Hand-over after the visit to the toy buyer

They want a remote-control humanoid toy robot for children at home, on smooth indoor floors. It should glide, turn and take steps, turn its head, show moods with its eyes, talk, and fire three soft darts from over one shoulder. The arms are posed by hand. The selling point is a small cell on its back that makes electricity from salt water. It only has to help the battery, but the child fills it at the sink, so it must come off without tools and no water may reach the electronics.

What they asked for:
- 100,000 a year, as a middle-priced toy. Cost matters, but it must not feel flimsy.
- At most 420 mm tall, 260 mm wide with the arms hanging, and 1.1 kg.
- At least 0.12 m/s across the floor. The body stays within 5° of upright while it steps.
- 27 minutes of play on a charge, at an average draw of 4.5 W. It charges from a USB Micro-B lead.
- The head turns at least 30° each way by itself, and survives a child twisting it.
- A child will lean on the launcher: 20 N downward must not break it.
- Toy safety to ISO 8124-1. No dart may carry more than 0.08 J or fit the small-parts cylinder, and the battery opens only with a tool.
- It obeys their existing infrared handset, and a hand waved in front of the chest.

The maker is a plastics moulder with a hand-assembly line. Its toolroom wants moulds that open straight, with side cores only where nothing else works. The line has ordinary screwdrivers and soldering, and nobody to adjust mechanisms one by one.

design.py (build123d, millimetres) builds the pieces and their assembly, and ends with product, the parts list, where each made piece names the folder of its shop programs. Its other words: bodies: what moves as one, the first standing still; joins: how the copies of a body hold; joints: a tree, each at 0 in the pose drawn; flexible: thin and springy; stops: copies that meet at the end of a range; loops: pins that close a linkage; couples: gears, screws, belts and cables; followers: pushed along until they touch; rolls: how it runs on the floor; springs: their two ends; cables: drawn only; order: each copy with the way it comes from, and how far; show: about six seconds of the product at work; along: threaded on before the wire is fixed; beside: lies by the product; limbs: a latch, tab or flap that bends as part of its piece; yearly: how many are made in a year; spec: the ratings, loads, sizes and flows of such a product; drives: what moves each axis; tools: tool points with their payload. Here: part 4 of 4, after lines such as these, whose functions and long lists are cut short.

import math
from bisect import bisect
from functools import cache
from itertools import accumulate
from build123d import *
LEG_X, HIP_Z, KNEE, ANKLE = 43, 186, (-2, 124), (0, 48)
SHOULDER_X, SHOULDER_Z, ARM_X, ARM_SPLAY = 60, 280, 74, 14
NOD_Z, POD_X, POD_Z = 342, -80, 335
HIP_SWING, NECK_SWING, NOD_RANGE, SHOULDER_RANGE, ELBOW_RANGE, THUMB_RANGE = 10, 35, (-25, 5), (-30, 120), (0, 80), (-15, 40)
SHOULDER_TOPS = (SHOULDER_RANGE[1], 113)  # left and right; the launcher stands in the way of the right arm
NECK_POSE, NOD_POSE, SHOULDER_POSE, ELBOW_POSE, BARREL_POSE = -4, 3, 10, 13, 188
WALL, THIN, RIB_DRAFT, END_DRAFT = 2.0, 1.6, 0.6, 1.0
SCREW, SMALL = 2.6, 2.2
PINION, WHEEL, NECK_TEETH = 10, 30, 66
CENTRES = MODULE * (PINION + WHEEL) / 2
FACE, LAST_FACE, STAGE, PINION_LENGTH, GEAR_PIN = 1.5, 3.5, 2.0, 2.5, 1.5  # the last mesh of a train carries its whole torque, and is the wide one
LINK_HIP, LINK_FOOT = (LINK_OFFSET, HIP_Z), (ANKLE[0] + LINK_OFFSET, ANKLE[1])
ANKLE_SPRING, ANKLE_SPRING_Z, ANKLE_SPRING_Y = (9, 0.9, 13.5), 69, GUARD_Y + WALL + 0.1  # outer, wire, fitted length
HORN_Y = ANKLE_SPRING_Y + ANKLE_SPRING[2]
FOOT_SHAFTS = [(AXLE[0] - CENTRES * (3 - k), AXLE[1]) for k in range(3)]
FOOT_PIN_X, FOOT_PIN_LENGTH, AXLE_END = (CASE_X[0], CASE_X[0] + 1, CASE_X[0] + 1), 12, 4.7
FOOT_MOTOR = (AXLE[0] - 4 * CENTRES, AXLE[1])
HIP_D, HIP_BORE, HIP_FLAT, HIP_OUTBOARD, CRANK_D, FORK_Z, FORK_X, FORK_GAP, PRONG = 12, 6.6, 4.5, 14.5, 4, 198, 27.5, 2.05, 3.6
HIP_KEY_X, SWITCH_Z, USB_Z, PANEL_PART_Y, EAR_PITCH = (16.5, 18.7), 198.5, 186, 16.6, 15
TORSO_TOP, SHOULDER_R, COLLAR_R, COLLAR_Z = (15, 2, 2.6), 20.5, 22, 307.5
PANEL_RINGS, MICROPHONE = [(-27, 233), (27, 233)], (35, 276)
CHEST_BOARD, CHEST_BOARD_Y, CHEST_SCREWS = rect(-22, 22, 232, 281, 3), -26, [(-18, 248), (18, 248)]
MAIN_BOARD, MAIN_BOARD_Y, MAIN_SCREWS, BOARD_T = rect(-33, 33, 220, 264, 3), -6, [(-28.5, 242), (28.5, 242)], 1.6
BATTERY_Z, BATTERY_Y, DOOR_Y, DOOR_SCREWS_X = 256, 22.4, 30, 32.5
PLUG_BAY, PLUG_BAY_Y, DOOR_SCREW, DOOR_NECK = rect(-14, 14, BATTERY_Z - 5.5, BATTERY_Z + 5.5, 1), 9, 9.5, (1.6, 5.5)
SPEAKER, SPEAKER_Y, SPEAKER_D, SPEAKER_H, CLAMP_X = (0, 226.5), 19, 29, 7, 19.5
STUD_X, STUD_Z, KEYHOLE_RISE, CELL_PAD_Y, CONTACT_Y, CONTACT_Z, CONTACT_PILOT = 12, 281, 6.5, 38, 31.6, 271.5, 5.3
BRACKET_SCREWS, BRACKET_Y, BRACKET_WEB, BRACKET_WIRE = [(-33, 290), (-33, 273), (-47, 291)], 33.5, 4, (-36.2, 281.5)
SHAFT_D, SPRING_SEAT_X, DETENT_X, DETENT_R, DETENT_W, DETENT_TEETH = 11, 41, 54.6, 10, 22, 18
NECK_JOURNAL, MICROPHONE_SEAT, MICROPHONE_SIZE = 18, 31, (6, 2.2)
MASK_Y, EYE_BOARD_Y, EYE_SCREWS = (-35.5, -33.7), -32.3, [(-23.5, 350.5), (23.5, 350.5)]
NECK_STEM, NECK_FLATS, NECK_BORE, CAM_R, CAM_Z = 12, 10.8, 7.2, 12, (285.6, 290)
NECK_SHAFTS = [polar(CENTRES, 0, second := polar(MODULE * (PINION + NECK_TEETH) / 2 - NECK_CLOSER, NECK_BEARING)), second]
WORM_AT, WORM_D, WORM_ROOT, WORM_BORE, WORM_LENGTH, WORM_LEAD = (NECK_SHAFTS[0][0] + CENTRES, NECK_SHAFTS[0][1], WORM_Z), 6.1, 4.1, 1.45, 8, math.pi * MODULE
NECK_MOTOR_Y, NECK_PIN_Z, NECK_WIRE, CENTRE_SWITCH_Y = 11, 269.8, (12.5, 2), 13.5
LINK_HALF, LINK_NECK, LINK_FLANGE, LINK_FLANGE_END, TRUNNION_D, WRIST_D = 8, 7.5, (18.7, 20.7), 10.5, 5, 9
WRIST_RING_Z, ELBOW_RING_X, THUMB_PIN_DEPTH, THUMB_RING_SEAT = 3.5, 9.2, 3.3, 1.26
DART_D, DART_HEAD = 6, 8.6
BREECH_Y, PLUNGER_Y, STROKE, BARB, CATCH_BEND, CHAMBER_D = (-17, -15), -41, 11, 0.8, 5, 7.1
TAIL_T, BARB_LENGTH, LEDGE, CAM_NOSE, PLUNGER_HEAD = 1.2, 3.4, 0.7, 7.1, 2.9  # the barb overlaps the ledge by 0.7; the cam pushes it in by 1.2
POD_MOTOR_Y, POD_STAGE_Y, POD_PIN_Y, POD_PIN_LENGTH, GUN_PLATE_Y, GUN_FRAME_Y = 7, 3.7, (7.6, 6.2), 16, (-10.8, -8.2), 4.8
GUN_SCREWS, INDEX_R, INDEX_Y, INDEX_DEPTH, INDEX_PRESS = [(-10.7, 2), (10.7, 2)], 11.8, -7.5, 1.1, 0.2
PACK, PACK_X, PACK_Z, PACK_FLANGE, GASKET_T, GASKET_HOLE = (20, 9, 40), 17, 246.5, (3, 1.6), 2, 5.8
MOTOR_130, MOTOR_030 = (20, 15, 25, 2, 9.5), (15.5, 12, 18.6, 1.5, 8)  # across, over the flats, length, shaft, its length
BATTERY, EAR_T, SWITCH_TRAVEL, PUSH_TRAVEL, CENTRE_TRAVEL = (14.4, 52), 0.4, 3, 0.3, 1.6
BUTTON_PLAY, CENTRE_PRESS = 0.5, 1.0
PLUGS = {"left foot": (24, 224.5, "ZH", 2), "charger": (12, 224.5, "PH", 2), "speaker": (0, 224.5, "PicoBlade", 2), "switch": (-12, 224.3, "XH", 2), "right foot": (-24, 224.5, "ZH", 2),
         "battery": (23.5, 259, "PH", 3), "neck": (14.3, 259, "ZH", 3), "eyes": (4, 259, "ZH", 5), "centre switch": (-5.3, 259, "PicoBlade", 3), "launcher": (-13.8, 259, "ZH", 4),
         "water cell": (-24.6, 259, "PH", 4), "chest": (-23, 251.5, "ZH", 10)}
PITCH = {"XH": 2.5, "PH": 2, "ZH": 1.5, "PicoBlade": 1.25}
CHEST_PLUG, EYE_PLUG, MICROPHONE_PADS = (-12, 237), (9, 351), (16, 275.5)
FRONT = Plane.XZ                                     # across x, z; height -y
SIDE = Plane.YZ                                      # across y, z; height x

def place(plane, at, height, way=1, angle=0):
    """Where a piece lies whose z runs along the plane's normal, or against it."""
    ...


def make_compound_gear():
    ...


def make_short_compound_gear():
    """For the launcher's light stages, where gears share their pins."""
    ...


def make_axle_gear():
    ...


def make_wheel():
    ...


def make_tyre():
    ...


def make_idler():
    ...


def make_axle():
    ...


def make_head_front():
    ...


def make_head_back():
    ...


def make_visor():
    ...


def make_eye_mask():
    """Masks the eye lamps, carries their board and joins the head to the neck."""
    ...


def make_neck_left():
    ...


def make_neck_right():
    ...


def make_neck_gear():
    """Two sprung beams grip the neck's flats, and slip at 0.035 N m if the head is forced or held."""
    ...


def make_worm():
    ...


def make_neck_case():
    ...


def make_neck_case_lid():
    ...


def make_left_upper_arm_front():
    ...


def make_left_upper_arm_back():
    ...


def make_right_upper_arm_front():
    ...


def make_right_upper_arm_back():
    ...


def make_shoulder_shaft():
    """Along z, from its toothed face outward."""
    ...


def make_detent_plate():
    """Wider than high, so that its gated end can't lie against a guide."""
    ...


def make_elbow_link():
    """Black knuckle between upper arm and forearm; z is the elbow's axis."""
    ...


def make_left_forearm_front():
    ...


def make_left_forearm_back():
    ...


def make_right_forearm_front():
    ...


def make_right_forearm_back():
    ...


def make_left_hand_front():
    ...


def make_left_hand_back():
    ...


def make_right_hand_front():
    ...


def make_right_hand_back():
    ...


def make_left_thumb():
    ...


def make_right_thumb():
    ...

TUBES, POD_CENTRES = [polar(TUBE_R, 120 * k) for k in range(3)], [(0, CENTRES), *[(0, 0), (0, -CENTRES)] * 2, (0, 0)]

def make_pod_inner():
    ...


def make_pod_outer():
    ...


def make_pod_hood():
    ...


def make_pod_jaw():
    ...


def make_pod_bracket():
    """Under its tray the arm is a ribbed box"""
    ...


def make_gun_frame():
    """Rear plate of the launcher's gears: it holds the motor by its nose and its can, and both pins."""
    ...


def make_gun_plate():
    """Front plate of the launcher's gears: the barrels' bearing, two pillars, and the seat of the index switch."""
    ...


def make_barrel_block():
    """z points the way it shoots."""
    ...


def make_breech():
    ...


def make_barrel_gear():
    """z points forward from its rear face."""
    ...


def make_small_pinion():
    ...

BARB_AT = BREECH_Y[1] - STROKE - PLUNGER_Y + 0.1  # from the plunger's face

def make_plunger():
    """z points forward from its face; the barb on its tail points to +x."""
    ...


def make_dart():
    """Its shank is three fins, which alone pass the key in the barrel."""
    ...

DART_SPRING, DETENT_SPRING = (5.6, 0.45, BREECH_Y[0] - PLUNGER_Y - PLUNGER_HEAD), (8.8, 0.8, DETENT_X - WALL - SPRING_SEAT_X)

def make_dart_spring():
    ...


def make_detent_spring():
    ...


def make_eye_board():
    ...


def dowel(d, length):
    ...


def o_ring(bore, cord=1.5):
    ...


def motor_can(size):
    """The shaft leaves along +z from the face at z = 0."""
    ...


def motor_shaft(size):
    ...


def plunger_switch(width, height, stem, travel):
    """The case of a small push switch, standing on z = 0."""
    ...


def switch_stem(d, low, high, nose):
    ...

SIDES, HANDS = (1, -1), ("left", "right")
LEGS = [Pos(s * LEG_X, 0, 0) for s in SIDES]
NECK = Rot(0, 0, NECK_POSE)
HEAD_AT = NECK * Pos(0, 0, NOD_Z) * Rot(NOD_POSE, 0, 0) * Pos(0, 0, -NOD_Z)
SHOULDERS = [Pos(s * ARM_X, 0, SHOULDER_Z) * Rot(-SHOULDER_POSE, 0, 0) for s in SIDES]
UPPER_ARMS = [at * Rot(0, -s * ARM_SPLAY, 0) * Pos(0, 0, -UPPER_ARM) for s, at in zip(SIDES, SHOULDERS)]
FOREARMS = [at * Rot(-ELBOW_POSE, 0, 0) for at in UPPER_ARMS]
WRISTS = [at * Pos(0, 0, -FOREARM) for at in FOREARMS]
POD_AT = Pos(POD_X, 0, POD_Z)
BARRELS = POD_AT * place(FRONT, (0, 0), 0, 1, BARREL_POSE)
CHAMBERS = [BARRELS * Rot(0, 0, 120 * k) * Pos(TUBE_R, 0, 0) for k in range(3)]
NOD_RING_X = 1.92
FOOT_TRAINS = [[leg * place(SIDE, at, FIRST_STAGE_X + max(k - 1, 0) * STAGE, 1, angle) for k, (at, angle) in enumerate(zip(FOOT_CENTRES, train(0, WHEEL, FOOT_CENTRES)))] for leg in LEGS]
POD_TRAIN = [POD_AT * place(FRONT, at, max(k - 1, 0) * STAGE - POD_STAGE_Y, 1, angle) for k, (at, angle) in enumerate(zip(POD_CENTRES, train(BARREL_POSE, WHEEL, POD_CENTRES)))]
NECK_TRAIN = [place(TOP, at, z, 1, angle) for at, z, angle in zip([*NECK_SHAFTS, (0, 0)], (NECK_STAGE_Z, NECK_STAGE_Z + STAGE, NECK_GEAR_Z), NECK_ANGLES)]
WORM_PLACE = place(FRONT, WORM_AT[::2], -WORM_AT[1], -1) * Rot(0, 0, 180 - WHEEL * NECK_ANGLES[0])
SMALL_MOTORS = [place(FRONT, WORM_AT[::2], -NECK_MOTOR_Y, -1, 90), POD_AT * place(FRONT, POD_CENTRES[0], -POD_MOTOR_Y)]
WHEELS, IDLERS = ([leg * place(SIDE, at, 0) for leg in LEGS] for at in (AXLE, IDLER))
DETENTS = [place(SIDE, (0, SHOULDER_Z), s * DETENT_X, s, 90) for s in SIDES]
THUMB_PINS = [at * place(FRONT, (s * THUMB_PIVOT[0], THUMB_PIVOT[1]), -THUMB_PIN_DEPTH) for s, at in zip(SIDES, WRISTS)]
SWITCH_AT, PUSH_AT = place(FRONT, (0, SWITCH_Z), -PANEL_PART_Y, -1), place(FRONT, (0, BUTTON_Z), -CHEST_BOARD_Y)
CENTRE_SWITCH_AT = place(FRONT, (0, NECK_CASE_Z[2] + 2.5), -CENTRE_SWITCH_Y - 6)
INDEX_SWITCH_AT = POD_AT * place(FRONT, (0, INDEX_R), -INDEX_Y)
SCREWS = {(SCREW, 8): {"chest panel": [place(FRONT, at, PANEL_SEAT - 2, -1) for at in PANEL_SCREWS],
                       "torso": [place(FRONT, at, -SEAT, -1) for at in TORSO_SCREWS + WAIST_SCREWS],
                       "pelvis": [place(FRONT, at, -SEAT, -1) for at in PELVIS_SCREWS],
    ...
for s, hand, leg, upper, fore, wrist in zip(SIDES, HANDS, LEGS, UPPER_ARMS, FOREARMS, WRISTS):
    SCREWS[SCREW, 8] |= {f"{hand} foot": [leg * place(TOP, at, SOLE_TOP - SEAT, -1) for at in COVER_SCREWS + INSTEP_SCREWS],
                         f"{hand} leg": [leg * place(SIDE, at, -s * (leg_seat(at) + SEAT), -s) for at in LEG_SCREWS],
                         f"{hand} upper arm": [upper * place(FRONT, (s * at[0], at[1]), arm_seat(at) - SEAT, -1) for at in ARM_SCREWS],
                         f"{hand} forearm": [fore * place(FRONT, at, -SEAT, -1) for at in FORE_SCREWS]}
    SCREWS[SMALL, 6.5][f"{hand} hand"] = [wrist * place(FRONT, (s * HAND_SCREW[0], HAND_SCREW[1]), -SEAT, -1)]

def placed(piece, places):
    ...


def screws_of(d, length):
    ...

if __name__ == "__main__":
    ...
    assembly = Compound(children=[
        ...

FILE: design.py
        *placed(make_compound_gear(), FOOT_TRAINS[0][1:-1] + FOOT_TRAINS[1][1:-1] + NECK_TRAIN[:-1] + POD_TRAIN[-2:-1]),  # Compound gear
        *placed(dowel(GEAR_PIN, FOOT_PIN_LENGTH), [leg * place(SIDE, at, x + 0.02) for leg in LEGS for at, x in zip(FOOT_SHAFTS, FOOT_PIN_X)]),  # Pin 1.5x12
        *placed(make_axle_gear(), [gears[-1] for gears in FOOT_TRAINS]),  # Axle gear
        *placed(make_axle(), [at * Pos(0, 0, -AXLE_END) for at in WHEELS]),  # Axle
        *placed(make_wheel(), WHEELS),  # Wheel
        *placed(make_tyre(), WHEELS),  # Tyre
        *placed(make_idler(), IDLERS),  # Idler
        make_neck_case(),  # Neck case-1
        make_neck_case_lid(),  # Neck case lid-1
        *placed(motor_can(MOTOR_030), SMALL_MOTORS),  # Small motor
        *placed(motor_shaft(MOTOR_030), SMALL_MOTORS),  # Small motor shaft
        WORM_PLACE * make_worm(),  # Worm-1
        *placed(dowel(GEAR_PIN, 14), [Pos(*at, NECK_PIN_Z) for at in NECK_SHAFTS]),  # Pin 1.5x14
        NECK_TRAIN[-1] * make_neck_gear(),  # Neck gear-1
        CENTRE_SWITCH_AT * plunger_switch((7.9, 5), 6, 3, CENTRE_TRAVEL),  # Centre switch-1
        CENTRE_SWITCH_AT * switch_stem(3, 4.5 - CENTRE_PRESS, CENTRE_SWITCH_Y + 5.95 - CAM_R, 1.4),  # Centre switch stem-1
        NECK * make_neck_left(),  # Neck left-1
        NECK * make_neck_right(),  # Neck right-1
        *placed(o_ring(6), [NECK * place(SIDE, (0, NOD_Z), s * NOD_RING_X) for s in SIDES]),  # Nod ring
        HEAD_AT * make_head_front(),  # Head front-1
        HEAD_AT * make_head_back(),  # Head back-1
        HEAD_AT * make_visor(),  # Visor-1
        HEAD_AT * make_eye_mask(),  # Eye mask-1
        HEAD_AT * place(FRONT, (0, 0), -EYE_BOARD_Y - BOARD_T) * make_eye_board(),  # Eye board-1
        *placed(make_shoulder_shaft(), [at * place(SIDE, (0, 0), s * (DETENT_X - ARM_X), s, 90) for s, at in zip(SIDES, SHOULDERS)]),  # Shoulder shaft
        *placed(make_detent_plate(), DETENTS),  # Detent plate
        *placed(make_detent_spring(), [at * Pos(0, 0, SPRING_SEAT_X - DETENT_X) for at in DETENTS]),  # Detent spring
        UPPER_ARMS[0] * make_left_upper_arm_front(),  # Left upper arm front-1
        UPPER_ARMS[0] * make_left_upper_arm_back(),  # Left upper arm back-1
        UPPER_ARMS[1] * make_right_upper_arm_front(),  # Right upper arm front-1
        UPPER_ARMS[1] * make_right_upper_arm_back(),  # Right upper arm back-1
        *placed(make_elbow_link(), [at * Location(SIDE) for at in UPPER_ARMS]),  # Elbow link
        *placed(o_ring(TRUNNION_D), [at * place(SIDE, (0, 0), u * ELBOW_RING_X) for at in UPPER_ARMS for u in SIDES]),  # Elbow ring
        FOREARMS[0] * make_left_forearm_front(),  # Left forearm front-1
        FOREARMS[0] * make_left_forearm_back(),  # Left forearm back-1
        FOREARMS[1] * make_right_forearm_front(),  # Right forearm front-1
        FOREARMS[1] * make_right_forearm_back(),  # Right forearm back-1
        *placed(o_ring(WRIST_D), [at * Pos(0, 0, WRIST_RING_Z) for at in WRISTS]),  # Wrist ring
        WRISTS[0] * make_left_hand_front(),  # Left hand front-1
        WRISTS[0] * make_left_hand_back(),  # Left hand back-1
        WRISTS[0] * make_left_thumb(),  # Left thumb-1
        WRISTS[1] * make_right_hand_front(),  # Right hand front-1
        WRISTS[1] * make_right_hand_back(),  # Right hand back-1
        WRISTS[1] * make_right_thumb(),  # Right thumb-1
        *placed(dowel(2, 16), THUMB_PINS),  # Pin 2x16
        *placed(o_ring(2), [at * Pos(0, 0, THUMB_PIN_DEPTH + THUMB_RING_SEAT / 2) for at in THUMB_PINS]),  # Thumb ring
        make_pod_bracket(),  # Pod bracket-1
        POD_AT * make_pod_inner(),  # Pod inner-1
        POD_AT * make_pod_outer(),  # Pod outer-1
        POD_AT * make_pod_hood(),  # Pod hood-1
        POD_AT * make_pod_jaw(),  # Pod jaw-1
        POD_AT * make_gun_frame(),  # Gun frame-1
        POD_AT * make_gun_plate(),  # Gun plate-1
        INDEX_SWITCH_AT * plunger_switch((7.9, 5), 6, 3, CENTRE_TRAVEL),  # Index switch-1
        INDEX_SWITCH_AT * switch_stem(3, 4.5 - INDEX_PRESS, INDEX_Y - BREECH_Y[1] + INDEX_DEPTH - 0.02, 1.4),  # Index switch stem-1
        POD_TRAIN[0] * make_small_pinion(),  # Small pinion-1
        *placed(make_short_compound_gear(), POD_TRAIN[1:-2]),  # Short compound gear
        *placed(dowel(GEAR_PIN, POD_PIN_LENGTH), [POD_AT * place(FRONT, at, -y) for at, y in zip(POD_CENTRES[1:3], POD_PIN_Y)]),  # Pin 1.5x16
        POD_TRAIN[-1] * make_barrel_gear(),  # Barrel gear-1
        BARRELS * make_barrel_block(),  # Barrel block-1
        BARRELS * make_breech(),  # Breech-1
        *placed(make_plunger(), [at * Pos(0, 0, -PLUNGER_Y) for at in CHAMBERS]),  # Plunger
        *placed(make_dart_spring(), [at * Pos(0, 0, -BREECH_Y[0]) for at in CHAMBERS]),  # Dart spring
        *placed(make_dart(), [place(FRONT, (-86 - 10 * k, DART_HEAD / 2), 0) for k in range(3)]),  # Dart
        *screws_of(SCREW, 8),  # Screw 2.6x8
        *screws_of(SCREW, 10),  # Screw 2.6x10
        *screws_of(SMALL, 5),  # Screw 2.2x5
        *screws_of(SMALL, 6.5),  # Screw 2.2x6.5
        *screws_of(SMALL, 9.5),  # Screw 2.2x9.5
    ])


# ================================================================ the product
X, Y, Z = [1, 0, 0], [0, 1, 0], [0, 0, 1]
LEFT, RIGHT, BACK, AHEAD, ABOVE, BELOW = X, [-1, 0, 0], Y, [0, -1, 0], Z, [0, 0, -1]
WHITE, BLACK, RED, GEAR = "white plastic", "black plastic", "#c81e24 plastic", "#ece8dc plastic"


def point(at, x=0, y=0, z=0):
    return [round(v, 3) for v in (at * Pos(x, y, z)).position]


def way(at, along=Z):
    return [round(v, 5) for v in (at * Pos(*along)).position - at.position]


def copies(name, *numbers):
    return [f"{name}-{n}" for n in numbers]


def one(*names):
    return [f"{name}-1" for name in names]


def screws(*uses):
    return [f"Screw {d}x{length}-{k + 1}" for (d, length), groups in SCREWS.items()
            for k, use in enumerate(use for use, places in groups.items() for _ in places) if use in uses]


def made(material, finish, *names):
    return {name: {"folder": name.lower().replace(" ", "_"), "material": material, "finish": finish} for name in names}


def bought(name, finish, **grams):
    return {piece.replace("_", " "): {"bought": name, "finish": finish, "grams": g} for piece, g in grams.items()}


def hinge(name, on, moves, at, along=Z, **more):
    return {"name": name, "type": "hinge", "on": on, "moves": moves, "at": point(at), "axis": way(at, along), **more}


def slide(name, on, at, along, travel, **more):
    return {**hinge(name, on, name, at, along, range=travel, **more), "type": "slide"}


def put(names, side=None, travel=30):
    return {"put": names if isinstance(names, list) else [names], **({"from": side, "travel": travel} if side else {})}


def group(name, *steps):
    return {"group": name, "steps": list(steps)}


bodies = {"torso": []}
joins, joints, stops, loops, couples, followers, springs, limbs, order = [], [], [], [], [], [], [], [], []


def gear_train(name, on, joint, places, gears, last, counts):
    """Bodies, hinges and couples of a train, from the gear `last` on the driven joint back to the motor."""
    for k, (at, names, count) in reversed(list(enumerate(zip(places, gears, counts)))):
        stage = f"{name} gear {k}" if k else f"{name} motor"
        bodies[stage] = names
        joints.append(hinge(stage, on, stage, at))
        couples.append({"follows": stage, "drive": joint, "ratio": -count, "between": [names[0], last]})
        joint, last = stage, names[0]
    joins.append([*gears[0], "press"])


# ---------------------------------------------------------------- feet, legs and pelvis
FORK_SLANT = math.degrees(math.atan2(FORK_Z - HIP_Z, FORK_X))  # the way that each ball creeps in its fork
bodies["rocker"] = one("Rocker")
joints.append(hinge("rocker", "torso", "rocker", Pos(0, 0, FORK_Z)))
for n, (s, hand, leg) in enumerate(zip(SIDES, HANDS, LEGS), 1):
    inner, outer = one(f"{hand.title()} leg inner", f"{hand.title()} leg outer")
    inward, outward = [-s, 0, 0], [s, 0, 0]
    pins, gears, discs = copies("Pin 1.5x12", *range(3 * n - 2, 3 * n + 1)), copies("Compound gear", *range(3 * n - 2, 3 * n + 1)), copies("Heel disc", 2 * n - 1, 2 * n)
    (sole, instep, cover, case, lid, motor, shaft, pinion_, axle, axle_gear, wheel, tyre, idler, link, link_pin, knee, guard, plug, hip_axle), idler_pin = (
        [f"{name}-{n}" for name in ("Sole", "Instep", "Foot cover", "Gear case", "Gear case lid", "Foot motor", "Foot motor shaft", "Pinion", "Axle", "Axle gear", "Wheel",
                                    "Tyre", "Idler", "Leg link", "Pin 3x20", "Knee", "Shin guard", "Screw plug", "Hip axle")], f"Pin 3x20-{n + 2}")
    bodies |= {f"{hand} leg": [inner, outer, knee, guard, plug, *discs, *screws(f"{hand} leg")], f"{hand} link": [link],
               f"{hand} foot": [sole, instep, cover, case, lid, motor, link_pin, idler_pin, *pins, *screws(f"{hand} foot", f"{hand} gear case")],
               f"{hand} wheel": [axle, axle_gear, wheel, tyre], f"{hand} idler": [idler]}
    joins += [[a, b, "press"] for a, b in [(axle, axle_gear), (axle, wheel), (tyre, wheel), (link_pin, instep), (plug, inner), *zip(discs, (outer, inner)), *[(p, case) for p in pins]]]
    joints += [hinge(f"{hand} hip", "torso", f"{hand} leg", leg * Pos(0, 0, HIP_Z), X, range=[-HIP_SWING, HIP_SWING], holds_by="load"),  # its foot's geared wheel swings and holds it
               hinge(f"{hand} ankle", f"{hand} leg", f"{hand} foot", leg * Pos(0, *ANKLE), X),
               hinge(f"{hand} link", "torso", f"{hand} link", leg * Pos(0, *LINK_HIP), X),
               hinge(f"{hand} wheel", f"{hand} foot", f"{hand} wheel", WHEELS[n - 1]), hinge(f"{hand} idler", f"{hand} foot", f"{hand} idler", IDLERS[n - 1])]
    loops += [{"between": [f"{hand} link", f"{hand} foot"], "at": point(leg, 0, *LINK_FOOT), "axis": X},
              {"between": [f"{hand} leg", "rocker"], "type": "slot", "at": [s * FORK_X, 0, FORK_Z], "axis": way(Rot(0, -s * FORK_SLANT, 0), X), "along": way(Rot(0, -s * FORK_SLANT, 0))}]
    springs.append({"copy": f"Ankle spring-{n}", "from": [f"{hand} foot", point(leg, 0, HORN_Y, ANKLE_SPRING_Z)], "to": [f"{hand} leg", point(leg, 0, ANKLE_SPRING_Y, ANKLE_SPRING_Z)]})
    gear_train(f"{hand} foot", f"{hand} foot", f"{hand} wheel", FOOT_TRAINS[n - 1], [[pinion_, shaft], *[[g] for g in gears]], axle_gear, [WHEEL / PINION] * 4)
    order += [group(f"{hand} motor", put([motor, shaft]), put(pinion_, LEFT, 10)),
              group(f"{hand} axle", put(axle), put(axle_gear, LEFT, 10)), group(f"{hand} wheel", put(wheel), put(tyre, LEFT, 10)),
              group(f"{hand} drive", put(case), put(pins, LEFT, 15), put(f"@{hand} motor", RIGHT), *[put(g, LEFT, 15) for g in gears], put(f"@{hand} axle", LEFT),
                    put(lid, LEFT, 10), put(screws(f"{hand} gear case"), LEFT, 12), put(f"@{hand} wheel", RIGHT, 15)),
              group(f"{hand} idler", put(idler), put(idler_pin, LEFT, 20)),
              group(f"{hand} leg", put(sole), put(f"@{hand} drive", ABOVE), put(f"@{hand} idler", ABOVE), put(instep, ABOVE), put(cover, ABOVE, 50),
                    put(screws(f"{hand} foot"), BELOW, 15), put(link, ABOVE, 20), put(link_pin, outward), put(f"Ankle spring-{n}", AHEAD, 10),
                    put(knee, outward), put(outer, outward, 40), put(guard, inward, 50),
                    put(hip_axle, inward), put(inner, inward, 45), put(screws(f"{hand} leg"), inward, 35), put(discs[0], outward, 10), put([discs[1], plug], inward, 10))]
order += [group("pelvis back", put(one("Pelvis back")), put(one("Slide switch", "Slide switch knob"), AHEAD), put(one("Charge socket"), AHEAD), put(screws("panel parts"), AHEAD)),
          group("hips", put(one("Rocker")), put("@left leg", LEFT), put("@right leg", RIGHT), put(one("Pelvis front"), AHEAD, 40), put("@pelvis back", BACK, 40), put(screws("pelvis"), BACK))]

# ---------------------------------------------------------------- head and neck
bodies |= {"neck": one("Neck left", "Neck right", "Neck gear") + copies("Nod ring", 1, 2) + screws("neck"), "centre switch": one("Centre switch stem"),
           "head": one("Head front", "Head back", "Visor", "Eye mask", "Eye board") + screws("head", "mask", "eye board")}
joins += [[p, "Neck case-1", "press"] for p in copies("Pin 1.5x14", 1, 2)] + [["Centre switch-1", "Neck case lid-1", "glue"]]
joints += [hinge("neck", "torso", "neck", Pos(0, 0, COLLAR_Z), range=[-NECK_SWING - NECK_POSE, NECK_SWING - NECK_POSE]),
           hinge("nod", "neck", "head", NECK * Pos(0, 0, NOD_Z), X, range=[a - NOD_POSE for a in NOD_RANGE], holds_by=one("Nod ring", "Eye mask")),
           slide("centre switch", "torso", CENTRE_SWITCH_AT, Z, [CENTRE_PRESS - CENTRE_TRAVEL, CENTRE_PRESS])]
followers.append({"joint": "centre switch", "between": one("Centre switch stem", "Neck left", "Neck right"), "toward": 1})
gear_train("neck", "torso", "neck", [WORM_PLACE, *NECK_TRAIN[:-1]], [one("Worm", "Small motor shaft"), ["Compound gear-7"], ["Compound gear-8"]], "Neck gear-1",
           [WHEEL, WHEEL / PINION, NECK_TEETH / PINION])
BEHIND, NOD_AXIS = way(HEAD_AT, BACK), [way(NECK, side) for side in (LEFT, RIGHT)]
order += [group("eyes", put(one("Eye mask")), put(one("Eye board"), BEHIND, 10), put(screws("eye board"), BEHIND, 10)),
          group("head", put(one("Head front")), put(one("Visor"), BEHIND, 60), put("@eyes", way(HEAD_AT * Rot(-4, 0, 0), BACK), 60), put(screws("mask"), BEHIND, 15),
                put("Nod ring-1", NOD_AXIS[0], 10), put(one("Neck left"), NOD_AXIS[0], 50), put("Nod ring-2", NOD_AXIS[1], 10), put(one("Neck right"), NOD_AXIS[1], 50),
                put(screws("neck"), NOD_AXIS[1]), put(one("Head back"), BEHIND, 70), put(screws("head"), BEHIND, 60)),
          group("neck motor", put(one("Small motor", "Small motor shaft")), put(one("Worm"), BACK, 12)),
          group("neck drive", put(one("Neck case")), put(copies("Pin 1.5x14", 1, 2), ABOVE, 16), put("@neck motor", ABOVE), put("Compound gear-7", ABOVE, 15), put("Compound gear-8", ABOVE, 15),
                put(one("Neck gear"), ABOVE, 10), put(one("Neck case lid"), ABOVE, 10), put(screws("neck lid"), ABOVE, 10),
                put(one("Centre switch", "Centre switch stem"), ABOVE, 10), put("@head", ABOVE, 40))]

# ---------------------------------------------------------------- arms
for n, (s, hand) in enumerate(zip(SIDES, HANDS), 1):
    upper, fore, wrist = UPPER_ARMS[n - 1], FOREARMS[n - 1], WRISTS[n - 1]
    shells = {limb: one(f"{hand.title()} {limb} front", f"{hand.title()} {limb} back") for limb in ("upper arm", "forearm", "hand")}
    shaft, plate, spring, link, wrist_ring, pin, thumb_ring = (f"{name}-{n}" for name in ("Shoulder shaft", "Detent plate", "Detent spring", "Elbow link", "Wrist ring", "Pin 2x16", "Thumb ring"))
    rings, thumb = copies("Elbow ring", 2 * n - 1, 2 * n), f"{hand.title()} thumb-1"
    bodies |= {f"{hand} {limb}": shells[limb] + screws(f"{hand} {limb}") + more for limb, more in (("upper arm", [shaft, link, *rings]), ("forearm", []), ("hand", [wrist_ring, pin, thumb_ring]))}
    bodies |= {f"{hand} thumb": [thumb], f"{hand} detent": [plate]}
    joins.append([pin, shells["hand"][1], "press"])
    swing, bend = [a - SHOULDER_POSE for a in (SHOULDER_RANGE[0], SHOULDER_TOPS[n - 1])], [a - ELBOW_POSE for a in ELBOW_RANGE]
    straight = {"after": {"right elbow": bend[0]}} if s < 0 else {}  # only the straight arm comes right up to the launcher
    joints += [hinge(f"{hand} shoulder", "torso", f"{hand} upper arm", Pos(s * SHOULDER_X, 0, SHOULDER_Z), RIGHT, range=swing, holds_by=[plate, shaft], **straight),
               slide(f"{hand} detent", "torso", DETENTS[n - 1], Z, [-1, 0]),
               hinge(f"{hand} elbow", f"{hand} upper arm", f"{hand} forearm", upper, RIGHT, range=bend, holds_by=[rings[0], shells["forearm"][0]]),
               hinge(f"{hand} wrist", f"{hand} forearm", f"{hand} hand", wrist, holds_by=[wrist_ring, shells["forearm"][0]]),
               hinge(f"{hand} thumb", f"{hand} hand", f"{hand} thumb", THUMB_PINS[n - 1], [0, 0, -s], range=list(THUMB_RANGE), holds_by=[thumb_ring, thumb])]
    stops += [{"joint": f"{hand} shoulder", "at": at, "between": [shaft, half]} for at, half in zip(swing, one("Torso front", "Torso back"))]
    stops += [{"joint": f"{hand} elbow", "at": at, "between": [link, half]} for at, half in zip(bend, shells["forearm"][::-1])]
    followers.append({"joint": f"{hand} detent", "between": [plate, shaft], "toward": 1})
    springs.append({"copy": spring, "from": ["torso", [s * SPRING_SEAT_X, 0, SHOULDER_Z]], "to": [f"{hand} detent", [s * (DETENT_X - WALL), 0, SHOULDER_Z]]})
    order += [group(f"{hand} hand", put(shells["hand"][1]), put(pin, way(wrist, AHEAD), 8), put(thumb_ring, way(wrist, AHEAD), 16), put(thumb, way(wrist, AHEAD), 16), put(shells["hand"][0], way(wrist, AHEAD), 16),
                    put(screws(f"{hand} hand"), way(wrist, BACK), 22), put(wrist_ring, way(wrist), 8)),
              group(f"{hand} knuckle", put(link), put(rings[0], way(upper, LEFT), 10), put(rings[1], way(upper, RIGHT), 10)),
              group(f"{hand} arm", put(shells["forearm"][0]), put(f"@{hand} hand", way(fore, BACK)), put(f"@{hand} knuckle", way(fore, BACK)), put(shells["forearm"][1], way(fore, BACK)),
                    put(screws(f"{hand} forearm"), way(fore, BACK)), put(shells["upper arm"][0], way(upper, AHEAD)), put(shaft, way(upper, BACK), 15),
                    put(shells["upper arm"][1], way(upper, BACK)), put(screws(f"{hand} upper arm"), way(upper, BACK)), put(plate, [-s, 0, 0], 20), put(spring, [-s, 0, 0], 16))]

# ---------------------------------------------------------------- launcher
PLUNGERS, DART_SPRINGS, POD_GEARS = copies("Plunger", 1, 2, 3), copies("Dart spring", 1, 2, 3), copies("Short compound gear", 1, 2, 3) + ["Compound gear-9"]
bodies |= {"barrels": one("Barrel block", "Breech", "Barrel gear") + DART_SPRINGS, "index switch": one("Index switch stem")}
joins += [["Breech-1", "Barrel block-1", "glue"], ["Index switch-1", "Gun plate-1", "glue"]] + [[pin, "Gun frame-1", "press"] for pin in copies("Pin 1.5x16", 1, 2)]
joins += [[cover, half, "glue"] for cover in one("Pod hood", "Pod jaw") for half in one("Pod inner", "Pod outer")]
joints += [hinge("barrels", "torso", "barrels", BARRELS * Pos(0, 0, -BREECH_Y[0])), slide("index switch", "torso", INDEX_SWITCH_AT, Z, [INDEX_PRESS - CENTRE_TRAVEL, INDEX_PRESS])]
followers.append({"joint": "index switch", "between": one("Index switch stem", "Breech"), "toward": 1})
gear_train("launcher", "torso", "barrels", POD_TRAIN, [["Small pinion-1", "Small motor shaft-2"], *[[g] for g in POD_GEARS]], "Barrel gear-1", [WHEEL / PINION] * 5)
# A dart cocks its plunger with 4.5 N; the cam then frees it, and it leaves at 6 m/s with 0.02 J.
# The motor runs until the index switch drops into the breech's next recess: a third of a turn, and one dart.
for k, (at, plunger, spring) in enumerate(zip(CHAMBERS, PLUNGERS, DART_SPRINGS), 1):
    bodies[f"plunger {k}"] = [plunger]
    limbs.append({"name": f"catch {k}", "of": plunger, "box": [[-2, -2, -BARB_AT - 4], [2, 2, -3]], "at": point(at, z=-PLUNGER_Y - 3), "axis": way(at, Y), "range": [0, CATCH_BEND]})
    joints.append(slide(f"plunger {k}", "barrels", at * Pos(0, 0, -PLUNGER_Y), BELOW, [0, GUN_PLATE_Y[0] - PLUNGER_Y - BARB_AT - BARB_LENGTH], after={f"catch {k}": CATCH_BEND}))
    springs.append({"copy": spring, "from": ["barrels", point(at, z=-BREECH_Y[0])], "to": [f"plunger {k}", point(at, z=DART_SPRING[2] - BREECH_Y[0])]})
order += [group("drum", put(one("Barrel block")), put(PLUNGERS, BACK), put(DART_SPRINGS, BACK), put(one("Breech"), BACK, 10)),
          group("gun", put(one("Gun frame")), put(copies("Pin 1.5x16", 1, 2), AHEAD, 10), put(["Small motor-2", "Small motor shaft-2"], BACK, 20), put(one("Small pinion"), AHEAD, 10),
                *[put(g, AHEAD, 20) for g in POD_GEARS], put(one("Barrel gear"), AHEAD, 10), put(one("Gun plate"), AHEAD, 25), put(screws("gun frame"), BACK, 10),
                put(one("Index switch", "Index switch stem"), ABOVE, 10), put("@drum", AHEAD, 10)),
          group("launcher", put(one("Pod outer")), put("@gun", LEFT, 40), put(one("Pod bracket"), LEFT), put(one("Pod inner"), LEFT), put(screws("pod"), LEFT),
                put(one("Pod hood"), ABOVE), put(one("Pod jaw"), BELOW, 20))]

# ---------------------------------------------------------------- water cell and torso
bodies |= {"button": one("Power button"), "push switch": one("Push switch stem"), "slide switch": one("Slide switch knob")}
joins += [["Tank lid-1", "Water tank-1", "glue"], ["Light ring-1", "Torso front-1", "glue"], ["Microphone-1", "Torso front-1", "glue"],
          ["Push switch-1", "Chest board-1", "solder"], ["Cell cover-1", "Torso back-1", "snap"]]
joins += [[f"{a}-{n}", f"{b}-1", "press"] for a, b in (("Cell stud", "Cell cover"), ("Filler cap", "Tank lid")) for n in (1, 2)]
joins += [[f"Vent patch-{n}", f"Filler cap-{n}", "weld"] for n in (1, 2)]
joints += [slide("button", "torso", PUSH_AT * Pos(0, 0, 12), BELOW, [-BUTTON_PLAY, PUSH_TRAVEL]), slide("push switch", "torso", PUSH_AT * Pos(0, 0, 3), BELOW, [0, PUSH_TRAVEL]),
           slide("slide switch", "torso", SWITCH_AT, RIGHT, [0, SWITCH_TRAVEL])]
followers.append({"joint": "push switch", "between": one("Push switch stem", "Power button"), "toward": -1})
order += [*[group(f"cap {n}", put(f"Filler cap-{n}"), put(f"Vent patch-{n}", BELOW, 10), put(f"Cap seal-{n}", BELOW, 10)) for n in (1, 2)],
          group("cell cover", put(one("Cell cover")), put(copies("Cell stud", 1, 2), AHEAD, 10)),
          group("water cell", put(one("Water tank")), put(one("Tank lid"), ABOVE, 10), put(one("Cell gasket"), AHEAD, 10), put(copies("Electrode pack", 1, 2), AHEAD, 15),
                put("@cell cover", AHEAD, 10), put(screws("water cell"), AHEAD, 10), put("@cap 1", ABOVE, 10), put("@cap 2", ABOVE, 10)),
          group("chest board", put(one("Chest board")), put(one("Push switch", "Push switch stem"), AHEAD, 10)),
          group("back", put(one("Torso back")), put(one("Speaker"), AHEAD), put(one("Speaker clamp"), AHEAD), put(screws("speaker"), AHEAD),
                put(copies("Cell contact", 1, 2), AHEAD, 40), put(screws("contacts"), AHEAD, 40), put("@launcher", BACK, 110), put(screws("bracket"), BACK, 10)),
          put(one("Torso front")), put(one("Light ring"), AHEAD), put(one("Chest panel"), AHEAD, 40), put(screws("chest panel"), BACK),
          put(one("Sensor window", "Power button", "Microphone") + copies("Lamp window", 1, 2), BACK, 50), put(one("Sensor shroud"), BACK, 50),
          put("@chest board", BACK, 35), put(screws("chest board"), BACK, 35), put(one("Main board"), BACK, 15), put(screws("main board"), BACK, 15),
          put("@neck drive", BACK, 50), put(screws("neck case"), BACK, 60), put("@hips", BACK, 60), put("@left arm", BACK, 60), put("@right arm", BACK, 60),
          put("@back", BACK, 110), put(screws("torso"), BACK, 45),
          put(one("Battery"), BACK), put(one("Battery door"), BACK, 15), put(copies("Door screw", 1, 2), BACK, 15),
          {"put": ["@water cell"], "path": [[0, 0, KEYHOLE_RISE], [0, 15, 0]]}, put(copies("Dart", 1, 2, 3), ABOVE)]

# ---------------------------------------------------------------- wiring
# Rails: VCELL, 3.7 V from the 14500 cell through a 2 A resettable fuse; VSW, the same behind the slide switch, which cuts every drive (1.9 A peak), held to 5.1 V by a zener;
#   +3V0, 0.15 A from a regulator; VBUS, 5 V 0.25 A from the charge socket; VWATER, 3 V 0.1 A from the water cell, stepped up while the robot is on and fed through a diode into VCELL.
# Foot motors (1.2 A stall each): the two bridges of one DRV8847, which limits each to 0.58 A, by a pair of wires through each hip axle, knee and instep.
#   The controller ramps their pulse width over 0.35 s, which is 0.5 m/s2; with a full tank the toes lift at 1.2 m/s2.
# Neck and launcher motors (0.4 A stall each): the two bridges of a second DRV8847, limited to 0.16 A, by a pair through the neck case's floor and a pair under the bracket.
# Centre switch and index switch: inputs of the controller, each by a pair. Speaker: the PAM8302 amplifier, by a pair.
# Cell: two wires and one for its thermistor, which part at an in-line plug that lies in the bay under the cell and lifts out with it.
# Water cell: the packs' inner tabs press on the studs; a wire with push-on ends joins their outer tabs.
# Eye board: VSW, ground and I2C by four wires through the neck. Chest board (infrared, button, colour lamps): a flat cable of ten wires; a pair goes on to the microphone.
# Every lead comes with its plug, which passes the holes on its way. Those of the torso's back have a loop of 100 mm, so that it lies beside the front while they are plugged in.
cables, PAIR = [], ("red plastic", "black plastic")


def along(body_name, at, *points):
    return [(body_name, at * Pos(*p)) for p in points]


def fixed(*points):
    return along("torso", Pos(), *points)


def loom(route, plug=None, colours=PAIR, apart=X, spread=(0, 0, 0), d=0.9):
    """Wires side by side along a route. At its start they part by `spread` to reach their tags; at its end they enter a plug of the main board, from pin 1 on."""
    for k, colour in enumerate(colours):
        lane = (len(colours) - 1) / 2 - k
        stations = [(name, at.position + Vector(spread if i == 0 else apart) * lane) for i, (name, at) in enumerate(route)]
        if plug:
            x, z, series, pins = PLUGS[plug]
            stations += [("torso", Vector(x + ((pins - 1) / 2 - k) * PITCH[series], MAIN_BOARD_Y + h, z)) for h in (5, BOARD_T)]
        steps = [(b - a).normalized() for (_, a), (_, b) in zip(stations, stations[1:])]
        ways = [(a + b).normalized() for a, b in zip(steps[:1] + steps, steps + steps[-1:])]
        if colour:
            cables.append({"d": d, "finish": colour, "through": [[name, [round(v, 2) for v in p], [round(v, 3) for v in w]] for (name, p), w in zip(stations, ways)]})


for s, hand, leg in zip(SIDES, HANDS, LEGS):
    loom(along(f"{hand} foot", leg, (-18.8, FOOT_MOTOR[0], 23.7), (-15, -9, 27), (-5, -5, 30), (0, -4.9, 38), (0, -5.1, 48), (0, -2.5, 54.5), (s * 1.5, -2.5, 58.5))
         + along(f"{hand} leg", leg, (s * 6.8, -4, 63), (s * 7.5, -6, 72), (s * 7, -6.8, 83), (s * 5, -5, 100), (s * 5, -3, 135), (s * 5, -1, 160), (s * 4.5, -2.5, 175), (s * 4, -6.6, 182))
         + fixed((s * (LEG_X + 3), -5.5, HIP_Z), (s * (LEG_X - 1), -1, HIP_Z), (s * 30, 0, HIP_Z), (s * 14.5, 0, HIP_Z), (s * 9, -4, 190), (s * 9, -7, 198), (s * 9, -6, 207), (s * 11, 1.5, 216),
                 (s * 19, 5, 222.5)), f"{hand} foot", apart=(0.9, 0.3, 0), spread=(0, 8, 0))
loom(fixed((-1.5, PANEL_PART_Y - 7.5, SWITCH_Z), (-5.5, 7.2, 201), (-7.5, 6.5, 207), (-9, 6, 216), (-11, 4, 222.5)), "switch", spread=(3, 0, 0))
loom(fixed((0, PANEL_PART_Y - 3, USB_Z), (3, 9.5, 187.5), (7.5, 7.2, 195), (7.5, 6.8, 207), (9, 6, 216), (11, 4, 222.5)), "charger", spread=(2.6, 0, 0))
loom(fixed((0, 15.7, SPEAKER[1] - 9.5), (0, 9, 218), (-4, 8, 230), (-14, 7.5, 240), (-20, 6, 244), (-12, 5, 247), (8, 5, 246), (22, 6, 244), (24, 6, 238), (14, 5, 234), (3, 4, 228)),
     "speaker", apart=(0.6, 0.7, 0), spread=(6, 0, 0))
loom(fixed((11, BATTERY_Y - BATTERY[0] / 2, BATTERY_Z + 1), (7, 13.5, 258.6), (-8, 13.2, 258.8), (-11.5, 12, 256), (-8, 11.5, 252.8), (6, 11.5, 253), (10.3, 9.8, 255), (11, 5.5, 255.5), (17, 6, 251),
           (29, 7, 249), (36, 6, 255), (31, 5, 261), (25, 4, 260)), "battery", (*PAIR, "yellow plastic"), (0.3, 0.3, 0.8), X)
loom(fixed((WORM_AT[0], -9.1, WORM_AT[2]), (24, -12.5, 274.5), (17, -10.5, 273.5), (13, -2, 272.5), (*NECK_WIRE, 267), (13.5, 2, 262)), "neck", apart=(0.7, 0, 0.7), spread=(0, 0, 3.9))
loom(fixed((0, CENTRE_SWITCH_Y + 6, 288.5), (-3, 24, 289), (-14, 24, 289.5), (-22, 18, 286), (-22, 10, 273), (-20, 6, 264.5), (-9, 3.5, 262)), "centre switch",
     apart=(0, 0.7, 0.7), spread=(4, 0, 0))
FROM_POD = along("torso", POD_AT, (0, 28, -2), (2.2, 24, -14), (2.2, 23.7, -28)) + fixed(
    (-77.3, 22.6, 303), (-76.5, 22.5, 295), (-72, 23.5, 291.5), (-60, 24, 293), (-52, 24.5, 296.5), (-46, 28.5, 297.2), (-40.5, 31, 294), (-39, 31.8, 286), (BRACKET_WIRE[0], 29, BRACKET_WIRE[1]),
    (-35, 21, 282), (-33, 5, 288), (-31, -12, 286), (-30, -17, 277), (-31, -8, 270), (-30, 6, 274), (-26, 11, 269), (-18, 6, 262))
for start, colours in (([(0, 27.1, CENTRES), (0, 30.5, 7)], (*PAIR, None, None)),
                       ([(0, INDEX_Y, INDEX_R + 1.5), (0, -3, 15), (0, 6, 16.6), (0, 25, 16.6), (0, 29.5, 14.5), (0, 31.5, 7)], (None, None, *["grey plastic"] * 2))):
    loom(along("torso", POD_AT, *start) + FROM_POD, "launcher", colours, (0.55, 0.3, 0), (1.2, 0, 0), 0.6)
CELL_LOOP = [(-23, 19, 268.5), (-30, 12, 266.5), (-40, 10, 265), (-44, -4, 263), (-43, -13, 254), (-43, -3, 244), (-41, 10, 245), (-34, 10, 254), (-28, 6, 261)]
for start, colours in (([(STUD_X - 2.7, CONTACT_Y - 0.2, 269.5), (4, 29.5, 269), (-10, 28.7, 268.5), (-20.5, 27.5, 269)], (PAIR[0], None)),
                       ([(-STUD_X - 2.7, CONTACT_Y - 0.2, 270.5), (-20, 29.5, 270.5)], (None, PAIR[1]))):
    loom(fixed(*start, *CELL_LOOP), "water cell", colours, (0.6, 0.4, 0.6))
TAB = (2 * PACK_X - STUD_X, 43.3, STUD_Z - 2)
loom(fixed(TAB, (19.5, 43, 276.2), (0, 43, 276), (-19.5, 43, 276.2), (-TAB[0], *TAB[1:])), colours=["yellow plastic"])
loom(along("head", HEAD_AT, (EYE_PLUG[0], EYE_BOARD_Y + BOARD_T, EYE_PLUG[1]), (7, -26, 350), (2.9, -21, 349))
     + along("neck", NECK, (2.9, -12, 350), (1, 1, 351.5), (0, 9, 342), (0, 5, 324), (0, 0, 305), (0, 0, 280)) + fixed((0, 0.5, 266), (1, 2, 261.5)),
     "eyes", (*PAIR, *["grey plastic"] * 2), (0.5, 0.35, 0.4), (1.5, 0, 0), 0.6)
loom(fixed((CHEST_PLUG[0], CHEST_BOARD_Y + BOARD_T, CHEST_PLUG[1]), (-15, -18, 239), (-28, -12, 250.5), (-36, -6, 251), (-34, 3, 251.5), (-27, 5, 251.5)),
     "chest", (*PAIR, *["grey plastic"] * 8), (0, 0, 0.7), (1.5, 0, 0), 0.6)

loom(fixed((MICROPHONE[0], MICROPHONE_SIZE[1] - MICROPHONE_SEAT, MICROPHONE[1]), (33.5, -24, 276), (27, -20.5, 275.5), (18.5, -21, 275.5),
           (MICROPHONE_PADS[0], CHEST_BOARD_Y + BOARD_T, MICROPHONE_PADS[1])), apart=(1.9, 0, 0), spread=(1.9, 0, 0), d=0.6)
product = {
    "name": "Yearoo 22005 remote-control humanoid toy robot",
    "yearly": 100000,
    "pieces": {
        **made("ABS", WHITE, "Torso front", "Torso back", "Chest panel", "Battery door", "Speaker clamp", "Pelvis front", "Pelvis back", "Shin guard", "Heel disc", "Screw plug",
               "Foot cover", "Sole", "Head front", "Head back", "Pod hood", "Pod jaw",
               *[f"{hand} {part}" for hand in ("Left", "Right") for part in ("leg inner", "leg outer", "upper arm front", "upper arm back", "forearm front", "forearm back",
                                                                             "hand front", "hand back", "thumb")]),
        **made("ABS", BLACK, "Knee", "Instep", "Neck left", "Neck right", "Neck case", "Neck case lid", "Eye mask", "Elbow link",
               "Pod inner", "Pod outer", "Pod bracket", "Gun frame", "Gun plate", "Sensor shroud"),
        **made("ABS", RED, "Power button", "Barrel block", "Breech", "Water tank", "Tank lid", "Cell cover"),
        **made("PC", "#16181c plastic", "Visor", "Sensor window", "Lamp window"), **made("PC", "#a9adb2 plastic", "Light ring"), **made("PP", RED, "Filler cap"),  # the dark PC is smoked and lets light through
        **made("acetal (POM)", GEAR, "Pinion", "Small pinion", "Axle gear", "Neck gear", "Barrel gear", "Rocker", "Hip axle", "Shoulder shaft"),
        **made("acetal (POM)", BLACK, "Gear case", "Gear case lid", "Wheel", "Idler", "Plunger"), **made("PA6", GEAR, "Compound gear", "Short compound gear", "Detent plate"),
        **made("TPE", "black rubber", "Tyre"), **made("TPU", RED, "Dart"), **made("foam", "black rubber", "Cell gasket"),
        **made("cold-heading steel C10C", "nickel", "Axle"), **made("stainless steel 304", "stainless steel", "Cell stud"), **made("brass C360", "brass", "Worm"),
        **made("galvanised steel DX51D", "zinc", "Leg link"),
        **made("spring steel", "steel", "Dart spring", "Detent spring", "Ankle spring"), **made("FR4", "green plastic", "Main board", "Chest board", "Eye board"),
        "Cell contact": {"folder": "cell_contact", "material": "phosphor bronze", "finish": "nickel", "flexible": True},
        **bought("130 brushed DC motor 3.7 V 9000 rpm 1.2 A stall, knurled shaft", "steel", Foot_motor=16.5, Foot_motor_shaft=0.7),
        **bought("030 brushed DC motor 3.7 V 6000 rpm 0.4 A stall, knurled shaft", "steel", Small_motor=10.5, Small_motor_shaft=0.3),
        **bought("Li-ion battery 14500 3.7 V 600 mAh with protection and thermistor", "blue plastic", Battery=20),
        **bought("speaker 29 mm 8 ohm 0.5 W", BLACK, Speaker=7),
        **bought("electret microphone 6 x 2.2 mm, 3 V 0.5 mA", "steel", Microphone=0.3),
        **bought("slide switch with ears at 15 mm, 6 V 3 A", BLACK, Slide_switch=1, Slide_switch_knob=0.2),
        **bought("tact push switch 6 x 6 x 5, 12 V 50 mA", BLACK, Push_switch=0.2, Push_switch_stem=0.1),
        **bought("detector switch with plunger, 30 V 0.1 A", BLACK, Centre_switch=0.4, Centre_switch_stem=0.1, Index_switch=0.4, Index_switch_stem=0.1),
        **bought("USB Micro-B panel socket 5 V 1 A", "steel", Charge_socket=1),
        **bought("magnesium-air electrode pack 1.5 V 0.1 A", "dark grey plastic", Electrode_pack=7),
        **bought("PTFE vent patch 6.4 mm on PP backing, to be heat-welded", WHITE, Vent_patch=0.02),
        **{name: {"bought": f"ORING {bore}x1.5"} for name, bore in (("Elbow ring", TRUNNION_D), ("Nod ring", 6), ("Wrist ring", WRIST_D), ("Thumb ring", 2), ("Cap seal", 10))},
        "Door screw": {"bought": "captive tapping screw 2.2 x 9.5, necked shank", "finish": "zinc steel", "material": "steel", "grams": 0.3,
                       "threads": [{"male": True, "d": SMALL, "pitch": -0.8, "from": [0, 0, -DOOR_NECK[1]], "to": [0, 0, -DOOR_SCREW]}]},
        **{f"Pin {size}": {"bought": f"ISO2338 {size}"} for size in ("1.5x12", "1.5x14", "1.5x16", "2x16", "3x20")},
        **{f"Screw {d}x{length}": {"bought": f"TAPPING {d}x{length}"} for d, length in SCREWS}},
    "bodies": bodies, "joins": joins, "joints": joints, "stops": stops, "loops": loops, "couples": couples, "followers": followers, "limbs": limbs, "springs": springs,
    "cables": cables, "order": order, "beside": copies("Dart", 1, 2, 3),
    "rolls": {"along": AHEAD, "wheels": [[f"{hand} {wheel}", f"{name}-{n}"] for n, hand in enumerate(HANDS, 1) for wheel, name in (("wheel", "Tyre"), ("idler", "Idler"))]},
    # Speeds are without load. The bridges' current limits set the peaks of wheels and barrels; the clutch sets the neck's.
    "drives": [*[{"joint": f"{hand} wheel", "by": [f"Foot motor-{n}", f"Foot motor shaft-{n}"], "rated": 0.05, "peak": 0.085, "speed": 660} for n, hand in enumerate(HANDS, 1)],
               {"joint": "neck", "by": one("Small motor", "Small motor shaft"), "rated": 0.03, "peak": 0.035, "speed": 60},
               {"joint": "barrels", "by": ["Small motor-2", "Small motor shaft-2"], "rated": 0.04, "peak": 0.09, "speed": 140}],
    "tools": [{"on": f"{hand.title()} hand front-1", "at": point(wrist, z=-36), "payload_kg": 0} for hand, wrist in zip(HANDS, WRISTS)],
    "show": [{"light": True, "seconds": 0.3},
             {"move": {"roll": 90, "left hip": 8, "neck": 30, "left shoulder": -20, "right shoulder": 25}, "seconds": 1.2},
             {"move": {"roll": 180, "left hip": -8, "neck": -25, "left shoulder": 25, "right shoulder": -20}, "seconds": 1.2},
             {"move": {"left hip": 0, "neck": 0, "nod": -15, "left shoulder": 80, "right shoulder": 60, "left elbow": 60, "right elbow": 50,
                       "left wrist": 80, "right wrist": -80, "left thumb": 30, "right thumb": 30}, "seconds": 1.3},
             {"move": {"barrels": 360}, "seconds": 2.4, "steady": True},
             {"move": {"roll": 0, "nod": 0, "left shoulder": 0, "right shoulder": 0, "left elbow": 0, "right elbow": 0,
                       "left wrist": 0, "right wrist": 0, "left thumb": 0, "right thumb": 0}, "seconds": 1.4}],
    "spec": {"size": [230, None, 380], "grams": 1000, "volts": 3.7, "watts": 4.5, "run_hours": 0.45,
             "loads": [{"on": "Pod hood-1", "newtons": 20, "way": BELOW}]},
}
